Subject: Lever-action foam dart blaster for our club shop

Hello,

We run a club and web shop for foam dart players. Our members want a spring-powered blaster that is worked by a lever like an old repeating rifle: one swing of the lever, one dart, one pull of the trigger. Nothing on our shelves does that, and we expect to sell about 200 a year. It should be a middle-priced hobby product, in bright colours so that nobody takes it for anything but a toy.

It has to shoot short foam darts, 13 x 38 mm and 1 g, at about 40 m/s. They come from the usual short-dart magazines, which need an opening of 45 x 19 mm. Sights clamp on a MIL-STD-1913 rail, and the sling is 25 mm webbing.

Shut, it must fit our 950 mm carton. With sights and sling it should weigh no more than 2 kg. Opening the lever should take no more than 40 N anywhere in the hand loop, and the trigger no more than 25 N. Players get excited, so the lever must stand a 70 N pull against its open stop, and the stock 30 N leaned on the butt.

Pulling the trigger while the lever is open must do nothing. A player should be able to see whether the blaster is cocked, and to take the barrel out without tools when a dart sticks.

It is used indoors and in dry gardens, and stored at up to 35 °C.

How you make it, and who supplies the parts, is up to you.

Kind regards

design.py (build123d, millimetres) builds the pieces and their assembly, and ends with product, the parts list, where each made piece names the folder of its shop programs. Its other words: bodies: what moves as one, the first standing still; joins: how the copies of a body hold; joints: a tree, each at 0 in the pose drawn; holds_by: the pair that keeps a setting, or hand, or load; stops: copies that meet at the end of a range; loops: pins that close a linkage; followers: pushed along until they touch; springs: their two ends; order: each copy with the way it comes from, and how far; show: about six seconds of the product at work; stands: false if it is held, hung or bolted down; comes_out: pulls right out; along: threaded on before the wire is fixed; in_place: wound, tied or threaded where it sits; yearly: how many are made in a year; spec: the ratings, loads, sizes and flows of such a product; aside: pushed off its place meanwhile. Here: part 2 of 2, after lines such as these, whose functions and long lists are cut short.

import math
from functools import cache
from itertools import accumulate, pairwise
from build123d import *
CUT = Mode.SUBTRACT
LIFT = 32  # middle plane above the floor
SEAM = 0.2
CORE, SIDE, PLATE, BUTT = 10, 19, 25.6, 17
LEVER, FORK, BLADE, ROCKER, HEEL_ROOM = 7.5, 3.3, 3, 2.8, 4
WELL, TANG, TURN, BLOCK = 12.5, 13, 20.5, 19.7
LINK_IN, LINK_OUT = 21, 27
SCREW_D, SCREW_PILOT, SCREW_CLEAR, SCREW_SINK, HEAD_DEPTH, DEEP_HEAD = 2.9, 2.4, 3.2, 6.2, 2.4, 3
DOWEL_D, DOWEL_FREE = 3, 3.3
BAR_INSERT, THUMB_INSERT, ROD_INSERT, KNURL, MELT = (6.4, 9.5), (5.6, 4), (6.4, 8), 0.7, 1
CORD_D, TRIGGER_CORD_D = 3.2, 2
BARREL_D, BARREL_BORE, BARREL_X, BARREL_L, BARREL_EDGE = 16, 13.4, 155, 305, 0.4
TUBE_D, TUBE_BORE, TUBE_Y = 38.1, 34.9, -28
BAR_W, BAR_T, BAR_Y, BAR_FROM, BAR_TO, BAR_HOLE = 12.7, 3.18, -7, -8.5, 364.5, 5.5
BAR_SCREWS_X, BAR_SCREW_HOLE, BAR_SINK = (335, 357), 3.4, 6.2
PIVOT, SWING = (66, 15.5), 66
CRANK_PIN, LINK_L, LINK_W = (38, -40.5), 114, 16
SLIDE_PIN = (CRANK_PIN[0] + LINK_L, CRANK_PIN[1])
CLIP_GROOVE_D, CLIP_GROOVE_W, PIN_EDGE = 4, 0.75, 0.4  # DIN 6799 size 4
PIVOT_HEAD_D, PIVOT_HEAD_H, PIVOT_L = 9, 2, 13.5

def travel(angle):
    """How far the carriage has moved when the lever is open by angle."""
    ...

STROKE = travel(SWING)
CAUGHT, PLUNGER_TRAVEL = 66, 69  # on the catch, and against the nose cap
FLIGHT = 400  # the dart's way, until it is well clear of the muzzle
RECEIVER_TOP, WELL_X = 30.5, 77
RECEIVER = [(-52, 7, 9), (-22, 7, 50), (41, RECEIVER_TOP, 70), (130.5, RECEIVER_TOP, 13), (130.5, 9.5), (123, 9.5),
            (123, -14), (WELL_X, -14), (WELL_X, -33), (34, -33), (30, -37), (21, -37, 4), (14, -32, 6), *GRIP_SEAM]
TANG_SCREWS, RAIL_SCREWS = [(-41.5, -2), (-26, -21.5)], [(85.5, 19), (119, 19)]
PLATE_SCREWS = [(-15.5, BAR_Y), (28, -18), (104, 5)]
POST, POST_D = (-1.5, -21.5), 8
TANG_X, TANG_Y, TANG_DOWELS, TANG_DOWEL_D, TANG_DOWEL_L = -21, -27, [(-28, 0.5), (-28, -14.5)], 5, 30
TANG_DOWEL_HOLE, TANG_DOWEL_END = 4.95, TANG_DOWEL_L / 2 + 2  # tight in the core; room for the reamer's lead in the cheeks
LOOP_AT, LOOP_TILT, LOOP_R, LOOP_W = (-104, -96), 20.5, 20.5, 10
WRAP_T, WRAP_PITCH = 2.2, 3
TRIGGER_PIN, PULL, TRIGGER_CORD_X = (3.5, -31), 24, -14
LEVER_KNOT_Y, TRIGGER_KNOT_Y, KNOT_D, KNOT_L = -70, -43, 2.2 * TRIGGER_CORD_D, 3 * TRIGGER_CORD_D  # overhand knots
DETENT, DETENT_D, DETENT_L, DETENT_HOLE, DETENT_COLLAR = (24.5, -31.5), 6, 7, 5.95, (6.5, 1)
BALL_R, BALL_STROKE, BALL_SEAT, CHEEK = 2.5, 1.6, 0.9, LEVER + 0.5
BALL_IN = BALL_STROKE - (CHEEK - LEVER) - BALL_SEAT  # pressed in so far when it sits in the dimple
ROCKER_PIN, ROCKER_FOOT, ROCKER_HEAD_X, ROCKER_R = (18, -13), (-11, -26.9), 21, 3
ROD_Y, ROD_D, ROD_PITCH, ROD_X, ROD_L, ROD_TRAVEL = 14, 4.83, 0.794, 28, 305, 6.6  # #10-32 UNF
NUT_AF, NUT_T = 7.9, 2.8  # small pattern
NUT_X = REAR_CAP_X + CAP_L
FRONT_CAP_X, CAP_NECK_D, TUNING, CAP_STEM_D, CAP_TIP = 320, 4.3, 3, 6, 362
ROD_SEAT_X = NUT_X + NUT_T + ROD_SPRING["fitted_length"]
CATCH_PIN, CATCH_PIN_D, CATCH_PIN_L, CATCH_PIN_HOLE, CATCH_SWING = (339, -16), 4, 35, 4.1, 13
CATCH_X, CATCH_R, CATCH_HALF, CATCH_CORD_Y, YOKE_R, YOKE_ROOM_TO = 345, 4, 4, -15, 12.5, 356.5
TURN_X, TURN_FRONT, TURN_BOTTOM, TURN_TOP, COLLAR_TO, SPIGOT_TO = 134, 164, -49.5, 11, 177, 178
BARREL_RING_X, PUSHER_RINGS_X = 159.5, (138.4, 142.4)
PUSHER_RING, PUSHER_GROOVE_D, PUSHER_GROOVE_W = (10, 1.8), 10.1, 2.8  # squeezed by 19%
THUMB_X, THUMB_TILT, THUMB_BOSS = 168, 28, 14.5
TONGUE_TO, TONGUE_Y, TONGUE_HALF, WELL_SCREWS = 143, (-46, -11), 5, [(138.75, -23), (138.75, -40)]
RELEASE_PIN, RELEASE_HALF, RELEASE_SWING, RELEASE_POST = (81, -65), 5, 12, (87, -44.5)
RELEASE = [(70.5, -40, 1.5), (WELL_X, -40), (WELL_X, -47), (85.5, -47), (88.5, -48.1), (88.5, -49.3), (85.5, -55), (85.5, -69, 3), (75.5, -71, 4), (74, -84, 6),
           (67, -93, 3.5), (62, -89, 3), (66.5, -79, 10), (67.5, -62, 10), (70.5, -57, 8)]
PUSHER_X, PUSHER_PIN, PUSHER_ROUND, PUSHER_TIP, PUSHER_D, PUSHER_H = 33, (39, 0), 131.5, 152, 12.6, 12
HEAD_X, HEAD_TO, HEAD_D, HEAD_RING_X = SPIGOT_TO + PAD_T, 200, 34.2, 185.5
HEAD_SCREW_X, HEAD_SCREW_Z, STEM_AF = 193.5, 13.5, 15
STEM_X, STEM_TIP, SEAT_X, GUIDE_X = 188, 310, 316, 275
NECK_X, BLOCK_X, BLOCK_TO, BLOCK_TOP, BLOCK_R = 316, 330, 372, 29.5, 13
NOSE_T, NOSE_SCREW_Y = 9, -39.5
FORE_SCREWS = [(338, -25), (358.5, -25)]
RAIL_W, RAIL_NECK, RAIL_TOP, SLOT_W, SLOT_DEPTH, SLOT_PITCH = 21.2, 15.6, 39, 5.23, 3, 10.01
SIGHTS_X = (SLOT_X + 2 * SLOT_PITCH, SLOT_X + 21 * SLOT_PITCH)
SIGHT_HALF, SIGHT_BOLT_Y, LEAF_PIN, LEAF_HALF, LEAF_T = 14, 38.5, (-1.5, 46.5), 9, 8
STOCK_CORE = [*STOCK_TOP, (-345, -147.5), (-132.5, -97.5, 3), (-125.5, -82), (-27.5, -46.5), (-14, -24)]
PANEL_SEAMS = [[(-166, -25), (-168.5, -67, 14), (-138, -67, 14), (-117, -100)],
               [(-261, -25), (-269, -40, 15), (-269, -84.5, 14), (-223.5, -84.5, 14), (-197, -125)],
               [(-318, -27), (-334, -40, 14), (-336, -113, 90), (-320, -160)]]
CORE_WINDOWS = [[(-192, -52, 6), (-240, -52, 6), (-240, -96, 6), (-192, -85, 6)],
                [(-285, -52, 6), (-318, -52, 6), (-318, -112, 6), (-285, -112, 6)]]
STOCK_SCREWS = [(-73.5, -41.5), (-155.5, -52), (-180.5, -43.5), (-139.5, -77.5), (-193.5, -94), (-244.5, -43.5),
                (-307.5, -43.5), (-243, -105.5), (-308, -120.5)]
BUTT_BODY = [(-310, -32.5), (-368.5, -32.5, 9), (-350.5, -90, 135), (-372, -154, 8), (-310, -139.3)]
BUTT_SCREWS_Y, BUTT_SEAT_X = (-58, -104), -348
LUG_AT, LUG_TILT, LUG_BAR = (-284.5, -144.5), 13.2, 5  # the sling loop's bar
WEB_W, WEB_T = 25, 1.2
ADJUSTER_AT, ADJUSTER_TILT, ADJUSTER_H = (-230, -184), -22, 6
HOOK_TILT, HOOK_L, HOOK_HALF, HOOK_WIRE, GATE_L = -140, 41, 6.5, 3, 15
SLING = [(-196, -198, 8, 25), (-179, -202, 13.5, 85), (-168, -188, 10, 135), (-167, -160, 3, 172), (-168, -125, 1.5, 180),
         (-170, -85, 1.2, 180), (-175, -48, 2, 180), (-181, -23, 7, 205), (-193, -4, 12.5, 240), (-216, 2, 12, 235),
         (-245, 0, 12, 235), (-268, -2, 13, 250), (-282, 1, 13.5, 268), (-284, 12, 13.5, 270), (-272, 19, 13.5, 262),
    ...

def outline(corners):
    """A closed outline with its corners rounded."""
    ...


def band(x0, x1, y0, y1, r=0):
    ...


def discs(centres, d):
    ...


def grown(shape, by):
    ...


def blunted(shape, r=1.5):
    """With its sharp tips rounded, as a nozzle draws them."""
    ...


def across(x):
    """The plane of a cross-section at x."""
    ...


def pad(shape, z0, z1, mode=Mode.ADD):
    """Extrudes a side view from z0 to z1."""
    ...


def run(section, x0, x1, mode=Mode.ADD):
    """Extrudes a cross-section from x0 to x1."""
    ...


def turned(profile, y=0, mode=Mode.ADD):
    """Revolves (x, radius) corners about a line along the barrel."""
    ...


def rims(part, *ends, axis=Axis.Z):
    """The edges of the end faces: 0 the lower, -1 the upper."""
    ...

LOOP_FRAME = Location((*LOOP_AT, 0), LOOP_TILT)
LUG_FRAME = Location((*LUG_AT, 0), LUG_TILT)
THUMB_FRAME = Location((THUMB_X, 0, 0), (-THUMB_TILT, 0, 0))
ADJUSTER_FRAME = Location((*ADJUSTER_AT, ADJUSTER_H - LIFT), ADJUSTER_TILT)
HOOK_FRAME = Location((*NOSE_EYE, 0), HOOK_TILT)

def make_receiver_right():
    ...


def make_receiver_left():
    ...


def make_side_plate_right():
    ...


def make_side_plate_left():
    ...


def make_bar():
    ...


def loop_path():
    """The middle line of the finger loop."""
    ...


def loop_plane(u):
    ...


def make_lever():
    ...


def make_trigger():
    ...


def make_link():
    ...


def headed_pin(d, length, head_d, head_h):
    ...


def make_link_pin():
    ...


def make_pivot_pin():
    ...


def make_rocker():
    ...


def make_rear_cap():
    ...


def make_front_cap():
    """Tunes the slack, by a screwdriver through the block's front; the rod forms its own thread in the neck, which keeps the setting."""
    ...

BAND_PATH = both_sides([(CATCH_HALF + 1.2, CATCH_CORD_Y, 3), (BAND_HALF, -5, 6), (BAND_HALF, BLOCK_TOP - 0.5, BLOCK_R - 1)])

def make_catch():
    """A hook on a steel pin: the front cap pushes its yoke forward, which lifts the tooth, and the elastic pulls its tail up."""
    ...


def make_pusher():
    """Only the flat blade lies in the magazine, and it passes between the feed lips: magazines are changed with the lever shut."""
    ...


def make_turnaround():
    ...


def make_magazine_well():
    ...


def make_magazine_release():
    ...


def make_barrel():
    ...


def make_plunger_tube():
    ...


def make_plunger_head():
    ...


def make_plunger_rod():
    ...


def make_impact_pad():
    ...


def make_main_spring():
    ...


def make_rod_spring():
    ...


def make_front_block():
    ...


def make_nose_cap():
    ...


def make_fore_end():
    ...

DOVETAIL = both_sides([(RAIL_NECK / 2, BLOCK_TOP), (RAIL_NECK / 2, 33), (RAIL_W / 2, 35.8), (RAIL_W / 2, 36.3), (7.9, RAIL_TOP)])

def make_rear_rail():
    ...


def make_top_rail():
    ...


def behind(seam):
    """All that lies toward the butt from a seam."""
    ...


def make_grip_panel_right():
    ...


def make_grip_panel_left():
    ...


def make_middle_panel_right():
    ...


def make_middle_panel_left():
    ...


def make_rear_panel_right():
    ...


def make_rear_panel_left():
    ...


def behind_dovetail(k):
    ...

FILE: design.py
def make_grip_core():
    with BuildPart() as core:
        with BuildSketch():
            add(blunted(outline(STOCK_CORE) - behind_dovetail(0)) - band(-60, 0, -7.3, 20))
            add(outline(RECEIVER))
            add(band(TANG_X, 140, -60, 40), mode=CUT)
            # The lever nests between the panels; the nest is rounded and leaves the wrist 28 deep
            add(outline([(-33, -33.3, 7), (-26.4, TANG_Y, 4), (0, TANG_Y), (0, -60), (-40, -60), (-40, -43), (-33, -41)]), mode=CUT)
            with Locations(LOOP_FRAME * Pos(41, 0)):
                SlotCenterToCenter(82, 2 * (LOOP_R + WRAP_T) + LOOP_W + 1, mode=CUT)
        extrude(amount=CORE, both=True)
        pad(discs(TANG_SCREWS + STOCK_SCREWS, SCREW_PILOT), -CORE, CORE, CUT)
        pad(discs(TANG_DOWELS, TANG_DOWEL_HOLE), -CORE, CORE, CUT)  # dowels in reamed holes carry the stock's bending
    return core.part


def make_middle_core():
    with BuildPart() as core:
        pad(blunted((outline(STOCK_CORE) & grown(behind_dovetail(0), -0.1)) - behind_dovetail(1)) - outline(CORE_WINDOWS[0]), -CORE, CORE)
        pad(discs(STOCK_SCREWS, SCREW_PILOT), -CORE, CORE, CUT)
    return core.part


def make_rear_core():
    with BuildPart() as lug:
        pad(band(-23, 23, -LUG_BAR / 2, 25, 8), -CORE, CORE)
        chamfer(rims(lug, 0, -1), 1.5)
    with BuildPart() as core:
        pad(blunted((outline(STOCK_CORE) & grown(behind_dovetail(1), -0.1)) - behind(PANEL_SEAMS[2])) - outline(CORE_WINDOWS[1]), -CORE, CORE)
        add(LUG_FRAME * lug.part)
        pad(LUG_FRAME * band(-14, 14, LUG_BAR / 2, LUG_BAR / 2 + 4.5, 1), -CORE, CORE, CUT)  # for 25 mm webbing
        pad(discs(STOCK_SCREWS, SCREW_PILOT), -CORE, CORE, CUT)
        run(discs([(0, y) for y in BUTT_SCREWS_Y], SCREW_PILOT), BUTT_SEAT_X, BUTT_SEAT_X + 27, CUT)
    return core.part


def make_butt():
    hollow = outline(BUTT_BODY).edges().filter_by(GeomType.CIRCLE).sort_by(SortBy.LENGTH)[-1]
    with BuildPart() as butt:
        pad(outline(BUTT_BODY), -BUTT, BUTT)
        chamfer(rims(butt, 0, -1), 3)
        pad(blunted(grown(outline(BUTT_BODY), SEAM) & behind(PANEL_SEAMS[2]), 0.8), -BUTT, BUTT, Mode.INTERSECT)
        pad(discs([hollow @ (k / 8) for k in range(9)], 2), -BUTT, BUTT, CUT)  # grooves against slipping
        run(discs([(0, y) for y in BUTT_SCREWS_Y], SCREW_CLEAR), BUTT_SEAT_X, -320, CUT)
        run(discs([(0, y) for y in BUTT_SCREWS_Y], SCREW_SINK), -375, BUTT_SEAT_X, CUT)
    return butt.part


# ---- Bought parts

def spun(profile):
    revolve(Plane.XZ * outline(profile), Axis.Z)


def cross_recess(top, width):
    pad(band(-width / 2, width / 2, -width / 9, width / 9) + band(-width / 9, width / 9, -width / 2, width / 2), top - width / 2, top, CUT)


def make_pan_screw(length, d=SCREW_D, head=5.5, high=2.4, point=2.3):
    with BuildPart() as screw:
        spun([(0, -length), (max(d / 2 - point, 0.3), -length), (d / 2, point - length), (d / 2, 0), (head / 2, 0), (head / 2, high, high / 2), (0, high)])
        cross_recess(high, head * 0.55)
    return screw.part


def make_sunk_screw():
    with BuildPart() as screw:
        spun([(0, -12), (0.1, -12), (1.5, -8.4), (1.5, -1.5), (3, 0), (0, 0)])
        cross_recess(0, 2.6)
    return screw.part


def make_sight_bolt():
    with BuildPart() as bolt:
        headed_pin(4, 25, 7, 4)
        with BuildSketch(Plane.XY.offset(4)):
            RegularPolygon(1.5, 6, major_radius=False)
        extrude(amount=-2.2, mode=CUT)
    return bolt.part


def make_thumb_screw():
    with BuildPart() as screw:
        headed_pin(4, 8, 9, 4.5)
        chamfer(rims(screw, -1), 0.6)
        with PolarLocations(4.7, 18):
            Cylinder(0.45, 10, mode=CUT)
    return screw.part


def make_insert(d, hole, length):
    with BuildPart() as insert:  # drawn as seated, without the knurl that has melted into the hole's wall
        pad(discs([(0, 0)], hole) - discs([(0, 0)], d), -length, 0)
    return insert.part


def make_detent():
    (collar, lip), r, bore = DETENT_COLLAR, DETENT_D / 2, BALL_R + 0.05
    with BuildPart() as body:  # its spring is left out
        spun([(0, DETENT_L), (r - 0.4, DETENT_L), (r, DETENT_L - 0.8), (r, lip), (collar / 2, lip), (collar / 2, 0), (BALL_R - 0.15, 0),
              (bore, 0.6), (bore, DETENT_L - 0.8), (0, DETENT_L - 0.8)])
    return body.part


def make_detent_ball():
    with BuildPart() as ball:
        with Locations((0, 0, BALL_R - BALL_STROKE + BALL_IN)):
            Sphere(BALL_R)
    return ball.part


def make_lock_nut():
    with BuildPart() as nut:  # locks the rod in the rear cap
        with BuildSketch():
            RegularPolygon(NUT_AF / 2, 6, major_radius=False)
            Circle(ROD_D / 2, mode=CUT)
        extrude(amount=NUT_T)
    return nut.part


def make_dowel(length, d=DOWEL_D):
    with BuildPart() as dowel:
        pad(discs([(0, 0)], d), 0, length)
        chamfer(rims(dowel, 0, -1), d / 10)
    return dowel.part


def make_grooved_pin(length):
    with BuildPart() as pin:  # of its tapered grooves only the raised ends are drawn
        add(make_dowel(length))
        with BuildSketch(Plane.XY.offset(length - 0.5)):
            for side in (-17, 17):
                with PolarLocations(DOWEL_D / 2 - 0.1, 3, start_angle=side):
                    Circle(0.2)
        extrude(amount=-length / 4)
    return pin.part


def make_e_clip():
    with BuildPart() as clip:
        pad(discs([(0, 0)], 9) - discs([(0, 0)], CLIP_GROOVE_D) - outline([(0, 1.5), (5, 2.2), (5, -2.2), (0, -1.5)]), 0, 0.7)
    return clip.part


def make_o_ring(bore, cord):
    with BuildPart() as ring:
        Torus((bore + cord) / 2, cord / 2)
    return ring.part


def make_dart():
    with BuildPart() as dart:  # a 13 x 38 short dart waits in the breech
        turned([(0, 3), (0, 6.5), (38, 6.5, 3), (38, 0), (30, 0), (30, 3)])
    return dart.part


def make_threaded_rod():
    with BuildPart() as rod:
        run(discs([(0, ROD_Y)], ROD_D), ROD_X, ROD_X + ROD_L)
    return rod.part


def cord_along(path, d=CORD_D):
    with BuildSketch(Plane(path @ 0, z_dir=path % 0)) as section:
        Circle(d / 2)
    sweep(section.sketch, path)


def make_catch_elastic():
    with BuildPart() as loop:  # its knot, on the block's far side, is left out
        cord_along(across(CATCH_X) * BAND_PATH.wire())
    return loop.part

def make_trigger_elastic():
    r, knot, low, high = TRIGGER_CORD_D / 2, KNOT_D / 2, LEVER_KNOT_Y, TRIGGER_KNOT_Y
    with BuildPart() as cord:  # knotted at both ends
        revolve(Pos(TRIGGER_CORD_X, 0) * outline([(0, low - KNOT_L), (knot, low - KNOT_L, 1.5), (knot, low, 0.5), (r, low), (r, high), (knot, high, 0.5),
                                                  (knot, high + KNOT_L, 1.5), (0, high + KNOT_L)]), Axis((TRIGGER_CORD_X, 0, 0), (0, 1, 0)))
    return cord.part

def make_release_elastic():
    (x, y), z, back = RELEASE_POST, WELL + CORD_D / 2 + 0.1, RELEASE[0][0]
    with BuildPart() as cord:  # an eye at each end
        with BuildLine() as path:
            FilletPolyline((x - 3.5, y, z), (WELL_X - 1, y, z), (back, y, 6.5), (back, y, -6.5), (WELL_X - 1, y, -z), (x - 3.5, y, -z), radius=2.5)
        cord_along(path.wire())
        with Locations((x, y, z), (x, y, -z)):
            Torus(3.6, CORD_D / 2 + 0.05)
    return cord.part


def make_cord_wrap():
    def turn_section(u, thick):
        a, b = LOOP_W / 2 + thick, LEVER + thick
        quarter = [(a, 0), (a - 0.5, b - 4.3), (a - 3.6, b - 0.7)]
        half = [*quarter, (0, b), *[(-p, q) for p, q in reversed(quarter[1:])]]
        return loop_plane(u) * Wire([Edge.make_spline([Vector(p) for p in half + [(-p, -q) for p, q in half]], periodic=True)])

    turns = round(loop_path().length / WRAP_PITCH)
    steps = [((k + f) / turns, WRAP_T - dip) for k in range(turns) for f, dip in ((0, 0.3), (0.5, 0))]
    with BuildPart() as wrap:  # close-wound turns as one sleeve
        add(Solid.make_loft([turn_section(*step) for step in steps[1:]], ruled=True))
        add(make_lever(), mode=CUT)
    return wrap.part


def sight_base(tail):
    x, y = LEAF_PIN
    with BuildPart() as base:
        pad(outline([(-15.5, 32), (28.5, 32), (28.5, 40), (31, 43.5), (31, 46), (20, 46, 20), (10, 48), (6.5, 50.5, 4), (-15.5, 50.5, 4)]), -SIGHT_HALF, SIGHT_HALF)
        chamfer(rims(base, 0, -1), 0.8)
        pad(tail, -6, 6)  # the leaf's release
        run(DOVETAIL, -30, 40, CUT)
        pad(band(-30, 40, RAIL_TOP - 2.5, y - 1.5), LEAF_HALF - 0.8, LEAF_HALF + 0.2, CUT)  # the bolt draws the jaw in across this slit
        pad(band(x - LEAF_T / 2, 40, y - LEAF_T / 2, 60), -LEAF_HALF - 0.2, LEAF_HALF + 0.2, CUT)
        pad(discs([LEAF_PIN], 3), -SIGHT_HALF, SIGHT_HALF)
        pad(discs([(0, SIGHT_BOLT_Y)], 4), -SIGHT_HALF, SIGHT_HALF, CUT)
        pad(discs([(0, SIGHT_BOLT_Y)], 4.4), -RAIL_NECK / 2, SIGHT_HALF, CUT)
        pad(discs([(0, SIGHT_BOLT_Y)], 7.4), SIGHT_HALF - 3, SIGHT_HALF, CUT)
    return base.part


def make_rear_sight_base():
    return sight_base(outline([(-18, 39.5), (-14, 39.5), (-14, 47), (-18, 43)]))


def make_front_sight_base():
    return sight_base(band(-24, -12, 39.5, 45.5, 2.8))


def sight_leaf(window):
    x, y = LEAF_PIN
    x0, x1, r = x - LEAF_T / 2, x + LEAF_T / 2, LEAF_T / 2 - 0.1
    with BuildPart() as leaf:
        pad(outline([(x0, y - r, r), (x1, y - r, r), (x1, 68), (x1 - 1, 69), (x1 - 1, 78.5, 1), (x0, 72.5)]), -LEAF_HALF, LEAF_HALF)
        pad(discs([LEAF_PIN], 3.05), -LEAF_HALF, LEAF_HALF, CUT)
        run(window, x0, x1, CUT)
    return leaf.part


def make_rear_sight_leaf():
    return sight_leaf(discs([(0, 69)], 5) + band(-5, 5, 54, 63, 1))


def make_front_sight_leaf():
    return sight_leaf(band(-6, 6, 62, 90, 2) - band(-1, 1, 60, 69))


HOOK_TIP = Vector(HOOK_HALF, 0) + Vector(HOOK_HALF, 0).rotate(Axis.Z, 135)


@cache
def make_sling_hook():
    with BuildPart() as hook:  # its swivel is drawn solid
        with BuildLine(Plane.XZ) as bow:
            CenterArc((HOOK_HALF, 0), HOOK_HALF, 135, 135)
            FilletPolyline((HOOK_HALF, -HOOK_HALF), (22, -HOOK_HALF), (22, HOOK_HALF), (GATE_L, HOOK_HALF), radius=2)
        cord_along(bow.wire(), HOOK_WIRE)
        cord_along(Plane.XZ * band(33, HOOK_L, -WEB_W / 2 - 2, WEB_W / 2 + 2, 2).wire(), HOOK_WIRE)
        turned([(21, 0), (21, 3), (24, 4), (31, 4), (34, 2.5), (34, 0)])
    return hook.part


def make_sling_hook_gate():
    with BuildPart() as gate:
        cord_along(Plane.XZ * Edge.make_line(HOOK_TIP + Vector(0.5, 0.3), (GATE_L + 0.5, HOOK_HALF)), HOOK_WIRE - 0.8)
        add(make_sling_hook(), mode=CUT)
    return gate.part


def make_sling_adjuster():
    with BuildPart() as slider:  # the doubled webbing runs under the outer bars and over the middle one
        pad(band(-11, 11, -16.5, 16.5, 4), -WEB_T / 2 - 2.5, 1.5 * WEB_T + 2.5)
        chamfer(rims(slider, 0, -1), 0.8)
        pad(band(-7.5, 7.5, -13, 13), -WEB_T / 2, 10, CUT)
        for side in (1, -1):
            pad(band(side * 2, side * 12, -13, 13), -10, 1.5 * WEB_T, CUT)
    return slider.part


def ribbon(points, twists, ways):
    """Webbing through points, twisted about its run; ways are its directions at the ends."""
    path = Edge.make_spline(points, ways, scale=False)
    runs = [0, *accumulate((b - a).length for a, b in pairwise(points))]
    steps = [((s + (t - s) * k / 3) / runs[-1], a + (b - a) * k / 3) for (s, a), (t, b) in pairwise(zip(runs, twists)) for k in range(3)]
    planes = [Plane(path @ u, x_dir=Vector(0, 0, 1).cross(path % u), z_dir=path % u).location * Rot(Z=a) for u, a in [*steps, (1, twists[-1])]]
    sections = [plane * Wire.make_rect(WEB_W - 0.4, WEB_T - 0.3) for plane in planes]
    add([Solid.make_loft(sections[k:k + 4]) for k in range(0, len(steps), 3)])


def make_sling():
    def spot(frame, *xyz):
        return (frame * Pos(*xyz)).position

    away, along = Vector(0, -1).rotate(Axis.Z, LUG_TILT), Vector(1, 0).rotate(Axis.Z, ADJUSTER_TILT)
    r, end = LUG_BAR / 2, Vector(-0.4, 1).normalized()
    eye = spot(HOOK_FRAME, HOOK_L, 0, 0) - end
    with BuildPart() as bight:  # round the stock's loop
        run(band(-CORE - WEB_T, CORE + WEB_T, -20, r + WEB_T, 1.2) - band(-CORE, CORE, -30, r) - band(-20, 20, -30, -r), -WEB_W / 2, WEB_W / 2)
    with BuildPart() as sling:
        add(LUG_FRAME * bight.part)
        for side, middle, layer in ((1, (-266, -169, 0), WEB_T), (-1, (-267, -166, -18), 0)):
            ribbon([spot(LUG_FRAME, 0, -r, side * (CORE + WEB_T / 2)), Vector(middle), spot(ADJUSTER_FRAME, -12, 0, layer)], [0, 0, 0], [away, along])
        pad(ADJUSTER_FRAME * band(-12, 12, -WEB_W / 2, WEB_W / 2), -WEB_T / 2, 1.5 * WEB_T)
        pad(ADJUSTER_FRAME * band(-3.3, 3.3, -WEB_W / 2, WEB_W / 2), -1.5 * WEB_T - 2.6, 0)  # sewn round the slider's middle bar
        pad(ADJUSTER_FRAME * band(-2.1, 2.1, -WEB_W, WEB_W), -WEB_T / 2 - 2.6, -WEB_T / 2, CUT)
        ribbon([spot(ADJUSTER_FRAME, 12, 0, 0), *[Vector(x, y, h + WEB_T / 3 - LIFT) for x, y, h, _ in SLING], eye - end * (5 + WEB_T) / 2],
               [0, *[row[3] for row in SLING], 90], [along, end])
        pad(discs([eye], 5 + 2 * WEB_T), -WEB_W / 2, WEB_W / 2)  # sewn round the hook's eye
        pad(discs([eye], 5), -WEB_W, WEB_W, CUT)
    return sling.part


# ---- Assembly

def at(x=0, y=0, z=0):
    return [x, y, z + LIFT]


def put(x=0, y=0, z=0):
    """On the right side; with z below 0, turned over for the left."""
    return Location(at(x, y, z), (180 * (z < 0), 0, 0))


def forward(x, y=0, way=1):
    """Its own z along the barrel."""
    return Location(at(x, y), (0, 90 * way, 0))


def each_side(centres, z):
    return [put(*c, side * z) for side in (1, -1) for c in centres]


if __name__ == "__main__":
    short, medium, long = (make_pan_screw(n) for n in (9.5, 13, 25))
    sunk, bar, link, dowel, rod_insert = make_sunk_screw(), make_bar(), make_link(), make_dowel(20), make_insert(ROD_D, *ROD_INSERT)
    assembly = Compound(children=[
        put() * make_receiver_left(),  # Receiver left-1
        put() * make_receiver_right(),  # Receiver right-1
        put() * make_side_plate_right(),  # Side plate right-1
        put() * make_side_plate_left(),  # Side plate left-1
        *[p * bar for p in each_side([(0, BAR_Y)], SIDE)],  # Bar
        put() * make_grip_core(),  # Grip core-1
        *[Pos(at(*c, -TANG_DOWEL_L / 2)) * make_dowel(TANG_DOWEL_L, TANG_DOWEL_D) for c in TANG_DOWELS],  # Tang dowel
        put() * make_middle_core(),  # Middle core-1
        put() * make_rear_core(),  # Rear core-1
        put() * make_grip_panel_right(),  # Grip panel right-1
        put() * make_grip_panel_left(),  # Grip panel left-1
        put() * make_middle_panel_right(),  # Middle panel right-1
        put() * make_middle_panel_left(),  # Middle panel left-1
        put() * make_rear_panel_right(),  # Rear panel right-1
        put() * make_rear_panel_left(),  # Rear panel left-1
        put() * make_butt(),  # Butt-1
        put() * make_rear_rail(),  # Rear rail-1
        put() * make_top_rail(),  # Top rail-1
        put() * make_front_block(),  # Front block-1
        put() * make_nose_cap(),  # Nose cap-1
        put() * make_fore_end(),  # Fore end-1
        put() * make_lever(),  # Lever-1
        put() * make_cord_wrap(),  # Cord wrap-1
        put() * make_trigger(),  # Trigger-1
        put() * make_trigger_elastic(),  # Trigger elastic-1
        Pos(at(*TRIGGER_PIN, -7)) * make_grooved_pin(14),  # Trigger pin-1
        *[p * make_pivot_pin() for p in each_side([PIVOT], SIDE - PIVOT_HEAD_H)],  # Pivot pin
        *[p * make_detent() for p in each_side([DETENT], CHEEK)],  # Detent
        *[p * make_detent_ball() for p in each_side([DETENT], CHEEK)],  # Detent ball
        *[put(*CRANK_PIN) * Rot(X=a) * link for a in (0, 180)],  # Link
        *[put(*c, LINK_OUT) * make_link_pin() for c in (CRANK_PIN, SLIDE_PIN)],  # Link pin
        *[put(*c, -LINK_OUT - 0.05) * make_e_clip() for c in (CRANK_PIN, SLIDE_PIN)],  # Clip
        put() * make_rocker(),  # Rocker-1
        put() * make_pusher(),  # Pusher-1
        *[Pos(at(*c, -10)) * dowel for c in (ROCKER_PIN, PUSHER_PIN)],  # Dowel
        *[forward(x) * make_o_ring(*PUSHER_RING) for x in PUSHER_RINGS_X],  # Pusher ring
        put() * make_threaded_rod(),  # Threaded rod-1
        put() * make_rear_cap(),  # Rear cap-1
        put() * make_front_cap(),  # Front cap-1
        *[p * rod_insert for p in (forward(NUT_X, ROD_Y), forward(FRONT_CAP_X, ROD_Y, -1))],  # Rod insert
        forward(NUT_X, ROD_Y) * make_lock_nut(),  # Lock nut-1
        forward(NUT_X + NUT_T, ROD_Y) * make_rod_spring(),  # Rod spring-1
        put() * make_catch(),  # Catch-1
        Pos(at(*CATCH_PIN, BLOCK - CATCH_PIN_L - 0.3)) * make_dowel(CATCH_PIN_L, CATCH_PIN_D),  # Catch pin-1
        put() * make_catch_elastic(),  # Catch elastic-1
        put() * make_turnaround(),  # Turnaround-1
        put() * make_magazine_well(),  # Magazine well-1
        put() * make_magazine_release(),  # Magazine release-1
        put() * make_release_elastic(),  # Release elastic-1
        Pos(at(*RELEASE_PIN, -12)) * make_grooved_pin(24),  # Release pin-1
        forward(BARREL_X) * make_barrel(),  # Barrel-1
        forward(BARREL_RING_X) * make_o_ring(15.6, 1.78),  # Barrel ring-1
        put() * THUMB_FRAME * Pos(Z=THUMB_BOSS) * make_insert(4, *THUMB_INSERT),  # Thumb insert-1
        put() * THUMB_FRAME * Pos(Z=BARREL_D / 2 + 8) * make_thumb_screw(),  # Thumb screw-1
        forward(TURN_FRONT, TUBE_Y) * make_plunger_tube(),  # Plunger tube-1
        put() * make_plunger_head(),  # Plunger head-1
        put() * make_plunger_rod(),  # Plunger rod-1
        forward(SPIGOT_TO, TUBE_Y) * make_impact_pad(),  # Impact pad-1
        forward(HEAD_RING_X, TUBE_Y) * make_o_ring(29.82, 2.62),  # Plunger ring-1
        forward(HEAD_TO, TUBE_Y) * make_main_spring(),  # Main spring-1
        *[p * make_insert(5, *BAR_INSERT) for p in each_side([(0, BAR_Y)], SIDE)],  # Bar insert
        *[p * make_pan_screw(10, 5, 9.5, 3.7, 0.6) for p in each_side([(0, BAR_Y)], SIDE + BAR_T)],  # Bar screw
        *[p * medium for p in each_side(TANG_SCREWS, SIDE - HEAD_DEPTH)],  # Tang screw
        *[p * medium for p in each_side(RAIL_SCREWS, SIDE - HEAD_DEPTH)],  # Rail screw
        *[p * short for p in each_side(PLATE_SCREWS, PLATE - DEEP_HEAD)],  # Plate screw
        *[p * medium for p in each_side(FORE_SCREWS, PLATE - HEAD_DEPTH)],  # Fore end screw
        *[p * medium for p in each_side(STOCK_SCREWS, SIDE - DEEP_HEAD)],  # Stock screw
        *[p * sunk for p in each_side([(x, BAR_Y) for x in BAR_SCREWS_X], SIDE + BAR_T - 0.1)],  # Block screw
        *[put(*c, HEAD_DEPTH - TURN) * long for c in WELL_SCREWS],  # Well screw
        *[forward(BUTT_SEAT_X, y, -1) * long for y in BUTT_SCREWS_Y],  # Butt screw
        put(*POST, SIDE - HEAD_DEPTH) * long,  # Receiver screw-1
        put(HEAD_SCREW_X, TUBE_Y, HEAD_SCREW_Z) * long,  # Plunger screw-1
        forward(BLOCK_TO + NOSE_T, NOSE_SCREW_Y) * long,  # Nose screw-1
        put(SIGHTS_X[0]) * make_rear_sight_base(),  # Rear sight base-1
        put(SIGHTS_X[0]) * make_rear_sight_leaf(),  # Rear sight leaf-1
        put(SIGHTS_X[1]) * make_front_sight_base(),  # Front sight base-1
        put(SIGHTS_X[1]) * make_front_sight_leaf(),  # Front sight leaf-1
        *[put(x, SIGHT_BOLT_Y, SIGHT_HALF - 3) * make_sight_bolt() for x in SIGHTS_X],  # Sight bolt
        put(PUSHER_TIP) * make_dart(),  # Dart-1
        put() * make_sling(),  # Sling-1
        put() * HOOK_FRAME * make_sling_hook(),  # Sling hook-1
        put() * HOOK_FRAME * make_sling_hook_gate(),  # Sling hook gate-1
        put() * ADJUSTER_FRAME * make_sling_adjuster(),  # Sling adjuster-1
    ])


# ---- Product

YELLOW, ORANGE, GREEN, RED = "#e0a800 plastic", "#e2601c plastic", "#1fc832 plastic", "#7a1420 plastic"
PRINTED = {
    YELLOW: ["Receiver right", "Receiver left", "Grip core", "Middle core", "Rear core", "Rear rail", "Top rail"],
    ORANGE: ["Side plate right", "Side plate left", "Lever", "Trigger", "Rocker", "Pusher", "Rear cap", "Front cap", "Catch",
             "Magazine release", "Front block", "Nose cap"],
    GREEN: [*[f"{place} panel {side}" for place in ("Grip", "Middle", "Rear") for side in ("right", "left")], "Butt", "Fore end"],
    RED: ["Link", "Turnaround", "Magazine well", "Plunger head", "Plunger rod"]}
X, Y, Z = [1, 0, 0], [0, 1, 0], [0, 0, 1]
BACK, UNDER = [-1, 0, 0], [0, 0, -1]
THUMB_WAY = [0, math.sin(math.radians(THUMB_TILT)), math.cos(math.radians(THUMB_TILT))]


def made(name, material, finish):
    return {name: {"folder": name.lower().replace(" ", "_"), "material": material, "finish": finish}}


def bought(name, material, finish, grams, **more):
    return {"bought": name, "material": material, "finish": finish, "grams": grams, **more}


def stainless(name):
    return {"bought": name, "finish": "stainless steel"}


def elastic(d, grams):
    return bought(f"elastic cord {d} mm, tied a tenth short", "rubber", "black rubber", grams)


def insert(name, d, pitch, hole, length, grams):
    return bought(f"brass heat-set insert {name} x {length}, knurl {hole + KNURL:g} for a {hole} hole", "brass C360", "brass", grams,
                  threads=thread(False, d, pitch, [0, 0, 0], [0, 0, -length]))


def grooved(length, grams):
    return bought(f"grooved pin 3 x {length}, steel, ISO 8745", "mild steel S235", "zinc steel", grams)


def sight(which, grams, **more):
    return bought(f"folding {which} sight with bolt clamp for MIL-STD-1913 rail", "PA6-GF30", "black plastic", grams, **more)


def thread(male, d, pitch, start, end):
    return [{"male": male, "d": d, "pitch": pitch, "from": start, "to": end}]


def copies(name, first, last):
    return [f"{name}-{k}" for k in range(first, last + 1)]


def step(names, way, distance):
    return {"put": [names] if isinstance(names, str) else names, "from": way, "travel": distance}


def both(name, each, distance=20):
    """The copies of the right side, then those of the left."""
    return [step(copies(name, 1, each), Z, distance), step(copies(name, each + 1, 2 * each), UNDER, distance)]


ROD_NECK = [FRONT_CAP_X + ROD_INSERT[1], ROD_Y, 0]  # from here on the rod forms its own thread in the front cap
SIGHT_THREAD = thread(False, 4, 0.7, [0, SIGHT_BOLT_Y, -SIGHT_HALF], [0, SIGHT_BOLT_Y, -RAIL_NECK / 2])

product = {
    "name": "Lever-action foam dart blaster",
    "yearly": 200,

    "pieces": {
        **{name: entry for finish, names in PRINTED.items() for n in names for name, entry in made(n, "PLA", finish).items()},
        **made("Bar", "aluminium 6061-T6", "aluminium"),
        **made("Barrel", "aluminium 6061-T6", "#1060c0 anodised aluminium"),
        **made("Plunger tube", "PC", "clear"),
        **made("Link pin", "stainless steel 303", "stainless steel"),
        **made("Pivot pin", "stainless steel 303", "stainless steel"),
        **made("Main spring", "spring steel", "steel"),
        **made("Rod spring", "spring steel", "steel"),
        **made("Impact pad", "rubber", "black rubber"),
        "Plate screw": stainless("TAPPING 2.9x9.5"),
        **{name: stainless("TAPPING 2.9x13") for name in ("Tang screw", "Rail screw", "Fore end screw", "Stock screw")},

        **{name: stainless("TAPPING 2.9x25") for name in ("Butt screw", "Receiver screw", "Plunger screw", "Nose screw", "Well screw")},
        "Block screw": stainless("WOOD 3x12"),
        "Bar screw": stainless("ISO7045 M5x10"),  # with a nylon locking patch
        "Bar insert": insert("M5", 5, 0.8, *BAR_INSERT, 1.1),
        "Thumb insert": insert("M4", 4, 0.7, *THUMB_INSERT, 0.5),
        "Rod insert": insert("#10-32", ROD_D, ROD_PITCH, *ROD_INSERT, 1),
        "Thumb screw": bought("knurled thumb screw M4 x 8, head 9", "PA6", "black plastic", 1, threads=thread(True, 4, 0.7, [0, 0, 0], [0, 0, -8])),
        "Threaded rod": bought("threaded rod #10-32 x 305", "stainless steel 304", "stainless steel", 34,
                               threads=thread(True, ROD_D, ROD_PITCH, [ROD_X, ROD_Y, 0], ROD_NECK) + thread(True, ROD_D, -ROD_PITCH, ROD_NECK, [ROD_X + ROD_L, ROD_Y, 0])),
        "Lock nut": bought("small-pattern hexagon nut #10-32", "stainless steel 304", "stainless steel", 0.8, threads=thread(False, ROD_D, ROD_PITCH, [0, 0, 0], [0, 0, NUT_T])),
        "Trigger pin": grooved(14, 0.8), "Release pin": grooved(24, 1.3),
        "Dowel": {"bought": "ISO2338 3x20"},
        "Tang dowel": {"bought": "ISO2338 5x30"},
        "Catch pin": {"bought": "ISO2338 4x35"},
        **{name: bought("press-fit ball plunger 6 x 7 with collar, stainless, 6 to 12 N", "stainless steel 304", "stainless steel", 0.5) for name in ("Detent", "Detent ball")},
        "Clip": {"bought": "DIN6799 4"},
        "Pusher ring": {"bought": "ORING 10x1.8"},
        "Barrel ring": {"bought": "ORING 15.6x1.78"},
        "Plunger ring": {"bought": "ORING 29.82x2.62"},  # soft nitrile, 50 Shore A, run in silicone grease
        "Catch elastic": elastic(CORD_D, 1.2), "Trigger elastic": elastic(TRIGGER_CORD_D, 0.3), "Release elastic": elastic(CORD_D, 0.7),
        "Cord wrap": bought("flat-braided nylon cord 3 x 2 mm, 4.5 m", "fabric", "#a01820 fabric", 16),
        "Rear sight base": sight("rear", 16, threads=SIGHT_THREAD), "Rear sight leaf": sight("rear", 5),
        "Front sight base": sight("front", 16, threads=SIGHT_THREAD), "Front sight leaf": sight("front", 5),
        "Sight bolt": {"bought": "ISO4762 M4x25", "finish": "blackened steel"},
        "Dart": bought("short foam dart 13 x 38", "foam", "#f07818 foam", 1, prop=True),
        "Sling": bought("sling webbing 25 mm, cut to length", "fabric", "black fabric", 30),
        **{name: bought("swivel snap hook for 25 mm webbing", "mild steel S235", "blackened steel", g) for name, g in (("Sling hook", 11), ("Sling hook gate", 0.5))},
        "Sling adjuster": bought("three-bar slider 25 mm", "acetal (POM)", "black plastic", 3),
    },
    "bodies": {
        "frame": ["Receiver left-1"],
        "lever": ["Lever-1", "Cord wrap-1", "Trigger pin-1", "Trigger elastic-1"],
        "trigger": ["Trigger-1"],
        "links": ["Link-1", "Link-2", "Link pin-1", "Link pin-2", "Clip-1", "Clip-2"],
        "carriage": ["Turnaround-1", "Magazine well-1", "Well screw-1", "Well screw-2", "Release pin-1", "Release elastic-1", "Barrel-1",
                     "Barrel ring-1", "Thumb insert-1", "Thumb screw-1", "Plunger tube-1"],
        "release": ["Magazine release-1"],
        "plunger": ["Plunger head-1", "Plunger rod-1", "Plunger screw-1", "Plunger ring-1", "Impact pad-1"],
        "rocker": ["Rocker-1"],
        "rod": ["Threaded rod-1", "Rear cap-1", "Front cap-1", "Rod insert-1", "Rod insert-2", "Lock nut-1"],
        "catch": ["Catch-1"],
        "right ball": ["Detent ball-1"],
        "left ball": ["Detent ball-2"],
        "dart": ["Dart-1"],
        "rear leaf": ["Rear sight leaf-1"],
        "front leaf": ["Front sight leaf-1"],
    },
    "joins": [
        ["Trigger pin-1", "Lever-1", "press"], ["Release pin-1", "Magazine well-1", "press"],
        ["Detent-1", "Receiver right-1", "press"], ["Detent-2", "Receiver left-1", "press"],
        ["Tang dowel-1", "Grip core-1", "press"], ["Tang dowel-2", "Grip core-1", "press"],
        # The knurled inserts are melted in
        ["Bar insert-1", "Receiver right-1", "press"], ["Bar insert-2", "Receiver left-1", "press"], ["Thumb insert-1", "Turnaround-1", "press"],
        ["Rod insert-1", "Rear cap-1", "press"], ["Rod insert-2", "Front cap-1", "press"],
        ["Plunger tube-1", "Turnaround-1", "glue"], ["Impact pad-1", "Plunger head-1", "glue"],  # flexible epoxy, which spares the tube
        ["Link pin-1", "Link-1", "press"], ["Link pin-2", "Link-1", "press"], ["Clip-1", "Link pin-1", "snap"], ["Clip-2", "Link pin-2", "snap"],
        ["Cord wrap-1", "Lever-1", "tie"], ["Trigger elastic-1", "Lever-1", "tie"], ["Release elastic-1", "Magazine well-1", "tie"],
        ["Catch elastic-1", "Front block-1", "tie"],
        ["Rear sight base-1", "Rear rail-1", "clamp"], ["Front sight base-1", "Top rail-1", "clamp"],
        ["Sling-1", "Rear core-1", "linked"], ["Sling hook-1", "Nose cap-1", "linked"],
    ],
    "joints": [
        {"name": "lever", "type": "hinge", "on": "frame", "moves": "lever", "at": at(*PIVOT), "axis": Z, "range": [0, SWING], "holds_by": ["Detent ball-1", "Lever-1"]},
        *[{"name": f"{side} ball", "type": "slide", "on": "frame", "moves": f"{side} ball", "at": at(*DETENT, way[2] * CHEEK), "axis": way,
           "range": [-BALL_IN, BALL_STROKE - BALL_IN]} for side, way in (("right", Z), ("left", UNDER))],
        {"name": "links", "type": "hinge", "on": "lever", "moves": "links", "at": at(*CRANK_PIN), "axis": Z},
        {"name": "carriage", "type": "slide", "on": "frame", "moves": "carriage", "at": at(TURN_X, BAR_Y), "axis": X, "range": [0, STROKE]},
        {"name": "plunger", "type": "slide", "on": "carriage", "moves": "plunger", "at": at(HEAD_X, TUBE_Y), "axis": X, "range": [0, PLUNGER_TRAVEL]},
        {"name": "trigger", "type": "hinge", "on": "lever", "moves": "trigger", "at": at(*TRIGGER_PIN), "axis": UNDER, "range": [0, PULL]},
        {"name": "rocker", "type": "hinge", "on": "frame", "moves": "rocker", "at": at(*ROCKER_PIN), "axis": UNDER, "range": [0, 14]},
        {"name": "rod", "type": "slide", "on": "frame", "moves": "rod", "at": at(ROD_X, ROD_Y), "axis": X, "range": [0, ROD_TRAVEL]},
        {"name": "catch", "type": "hinge", "on": "frame", "moves": "catch", "at": at(*CATCH_PIN), "axis": UNDER, "range": [0, CATCH_SWING]},
        {"name": "release", "type": "hinge", "on": "carriage", "moves": "release", "at": at(*RELEASE_PIN), "axis": Z, "range": [0, RELEASE_SWING]},
        # Until the air moves it, the dart is held by the pips in the breech
        {"name": "dart", "type": "slide", "on": "carriage", "moves": "dart", "at": at(PUSHER_TIP), "axis": X, "range": [0, FLIGHT], "comes_out": True, "holds_by": "load"},
        *[{"name": f"{which} leaf", "type": "hinge", "on": "frame", "moves": f"{which} leaf", "at": at(x + LEAF_PIN[0], LEAF_PIN[1]), "axis": UNDER,
           "range": [0, 90], "holds_by": [f"{which.title()} sight base-1", f"{which.title()} sight leaf-1"]} for which, x in zip(("rear", "front"), SIGHTS_X)],
    ],
    "loops": [{"between": ["links", "carriage"], "at": at(*SLIDE_PIN), "axis": Z}],
    "followers": [
        {"joint": "rocker", "between": ["Rocker-1", "Trigger-1"], "toward": -1},
        {"joint": "rod", "between": ["Rear cap-1", "Rocker-1"], "toward": -1},
        {"joint": "catch", "between": ["Catch-1", "Front cap-1", "Plunger rod-1"], "toward": -1},
        {"joint": "right ball", "between": ["Detent ball-1", "Lever-1"], "toward": -1},
        {"joint": "left ball", "between": ["Detent ball-2", "Lever-1"], "toward": -1},
    ],
    "stops": [
        {"joint": "lever", "at": 0, "between": ["Magazine well-1", "Receiver right-1"]},
        {"joint": "lever", "at": SWING, "between": ["Turnaround-1", "Fore end-1"]},
        {"joint": "plunger", "at": 0, "between": ["Impact pad-1", "Turnaround-1"]},
        {"joint": "plunger", "at": PLUNGER_TRAVEL, "between": ["Plunger rod-1", "Nose cap-1"]},
        {"joint": "trigger", "at": 0, "between": ["Trigger-1", "Lever-1"]},
        {"joint": "trigger", "at": PULL, "between": ["Trigger-1", "Lever-1"]},
        {"joint": "release", "at": 0, "between": ["Magazine release-1", "Magazine well-1"]},
        {"joint": "release", "at": RELEASE_SWING, "between": ["Magazine release-1", "Magazine well-1"]},
    ],
    "springs": [
        {"copy": "Main spring-1", "from": ["frame", at(SEAT_X, TUBE_Y)], "to": ["plunger", at(HEAD_TO, TUBE_Y)]},
        {"copy": "Rod spring-1", "from": ["rod", at(NUT_X + NUT_T, ROD_Y)], "to": ["frame", at(ROD_SEAT_X, ROD_Y)]},
        {"copy": "Catch elastic-1", "from": ["frame", at(CATCH_X, BLOCK_TOP - 0.5)], "to": ["catch", at(CATCH_X, CATCH_CORD_Y)]},
        {"copy": "Trigger elastic-1", "from": ["lever", at(TRIGGER_CORD_X, LEVER_KNOT_Y)], "to": ["trigger", at(TRIGGER_CORD_X, TRIGGER_KNOT_Y)]},
        {"copy": "Release elastic-1", "from": ["carriage", at(*RELEASE_POST)], "to": ["release", at(RELEASE[0][0], RELEASE_POST[1])]},
    ],
    "order": [
        {"put": ["Receiver left-1"]}, step("Bar insert-2", UNDER, 12), step(["Detent-2", "Detent ball-2"], Z, 20),
        {"group": "tang", "steps": [{"put": ["Grip core-1"]}, step(["Tang dowel-1", "Tang dowel-2"], Z, 35)]},
        step("@tang", Z, 25), step(["Dowel-1", "Dowel-2"], Z, 15),
        {"group": "pusher", "steps": [{"put": ["Pusher-1"]}, step("Pusher ring-1", X, 20), step("Pusher ring-2", X, 20)]},
        {"group": "lever", "steps": [
            {"put": ["Lever-1"]}, {"put": ["Trigger-1"], "path": [[4.5, 4.5, 0], [0, 45, 0]]}, step("Trigger pin-1", Z, 20),
            {"put": ["Trigger elastic-1"], "in_place": "tied"}, {"put": ["Cord wrap-1"], "in_place": "wound"},
            step("@pusher", X, 70)]},
        {"group": "rod", "steps": [
            {"put": ["Rear cap-1"]}, step("Rod insert-1", X, 12), step("Threaded rod-1", X, 12), step("Lock nut-1", X, 305), step("Rod spring-1", X, 310)]},
        {"group": "works", "steps": [{"put": ["@lever"]}, step("Rocker-1", Y, 20), step("@rod", Y, 30)]},
        step("@works", Z, 40), step("Rear rail-1", Y, 30),
        {"group": "right half", "steps": [{"put": ["Receiver right-1"]}, step("Bar insert-1", Z, 12), step(["Detent-1", "Detent ball-1"], UNDER, 20)]},
        step("@right half", Z, 30), *both("Pivot pin", 1),
        *both("Tang screw", 2), *both("Rail screw", 2), step("Receiver screw-1", Z, 30),
        *both("Bar", 1), *both("Bar screw", 1), step("Side plate right-1", Z, 15), step("Side plate left-1", UNDER, 15), *both("Plate screw", 3),
        {"group": "carriage", "steps": [
            {"put": ["Turnaround-1"]}, step("Thumb insert-1", THUMB_WAY, 12), step("Barrel ring-1", X, 25), step("Plunger tube-1", X, 20),
            step("Magazine well-1", BACK, 20), step(["Well screw-1", "Well screw-2"], UNDER, 30), step("Magazine release-1", BACK, 30),
            step("Release pin-1", Z, 30), {"put": ["Release elastic-1"], "in_place": "tied"}]},
        step("@carriage", X, 300), *both("Link", 1), step(["Link pin-1", "Link pin-2"], Z, 65), step(["Clip-1", "Clip-2"], BACK, 10),
        {"group": "plunger", "steps": [
            {"put": ["Plunger head-1"]}, step("Plunger ring-1", BACK, 12), step("Impact pad-1", BACK, 5), step("Plunger rod-1", X, 20), step("Plunger screw-1", Z, 30)]},
        step("@plunger", X, 90), step("Main spring-1", X, 120), {"put": ["Top rail-1"], "path": [[12, 0, 0], [0, 30, 0]]},
        {"group": "tuner", "steps": [{"put": ["Front cap-1"]}, step("Rod insert-2", BACK, 12)]}, step("@tuner", X, 16),
        {"group": "block", "steps": [{"put": ["Front block-1"]}, step("Catch-1", BACK, 80), step("Catch pin-1", Z, 40), {"put": ["Catch elastic-1"], "in_place": "tied"}]},
        step("@block", X, 160), *both("Block screw", 2), step("Fore end-1", X, 235), *both("Fore end screw", 2),
        step("Barrel-1", X, 230), step("Thumb screw-1", THUMB_WAY, 12),  # after the front cap is tuned
        {"group": "nose", "steps": [{"put": ["Sling hook-1", "Sling hook gate-1"]},
                                    {"put": ["Nose cap-1"], "path": [[-0.55, -0.45, 0], [0, 0, 25]], "aside": {"Sling hook gate-1": [7, -8.5, 0]}}]},
        step("@nose", X, 45), step("Nose screw-1", X, 30),
        step("Middle core-1", Z, 25), step("Rear core-1", Z, 25), step("Butt-1", BACK, 25), step(["Butt screw-1", "Butt screw-2"], BACK, 45),
        *[step(f"{place} panel {side}-1", way, 15) for side, way in (("right", Z), ("left", UNDER)) for place in ("Grip", "Middle", "Rear")],
        *both("Stock screw", len(STOCK_SCREWS)),
        step(["Rear sight base-1", "Rear sight leaf-1"], BACK, 65), step(["Front sight base-1", "Front sight leaf-1"], X, 130),
        step(["Sight bolt-1", "Sight bolt-2"], Z, 30),
        # The open webbing is threaded through the hook, the stock's loop and the slider, and its ends are then bar-tacked
        {"put": ["Sling-1"], "in_place": "threaded"}, {"put": ["Sling adjuster-1"], "along": "Sling-1"},
        step("Dart-1", X, 320),  # in use the pusher feeds it from a magazine
    ],
    "show": [
        {"move": {"lever": SWING}, "seconds": 1.6},
        *[{"move": {"lever": a, "plunger": CAUGHT + 0.7 - travel(a)}, "seconds": 0.25, "steady": True} for a in range(SWING - 11, -1, -11)],
        {"move": {"plunger": CAUGHT + 0.1}, "seconds": 0.6},
        {"move": {"trigger": PULL}, "seconds": 0.7}, {"move": {"plunger": 0, "dart": FLIGHT}, "seconds": 0.5}, {"move": {"trigger": 0}, "seconds": 0.8},
    ],
    "stands": False,
    "spec": {
        "size": [828, None, None],
        "work": [{"drive": "lever", "by": "hand", "out": "carriage", "travel": 66, "newtons": 64}],
        "flows": [{"of": "air", "bar": 0.6, "in": at(SPIGOT_TO - 2, TUBE_Y), "out": at(BARREL_X + BARREL_L - 2), "open": {"dart": FLIGHT}, "bore": 6}],
        "loads": [{"joint": "lever", "newtons": 70}, {"joint": "trigger", "newtons": 30}],
    },
}
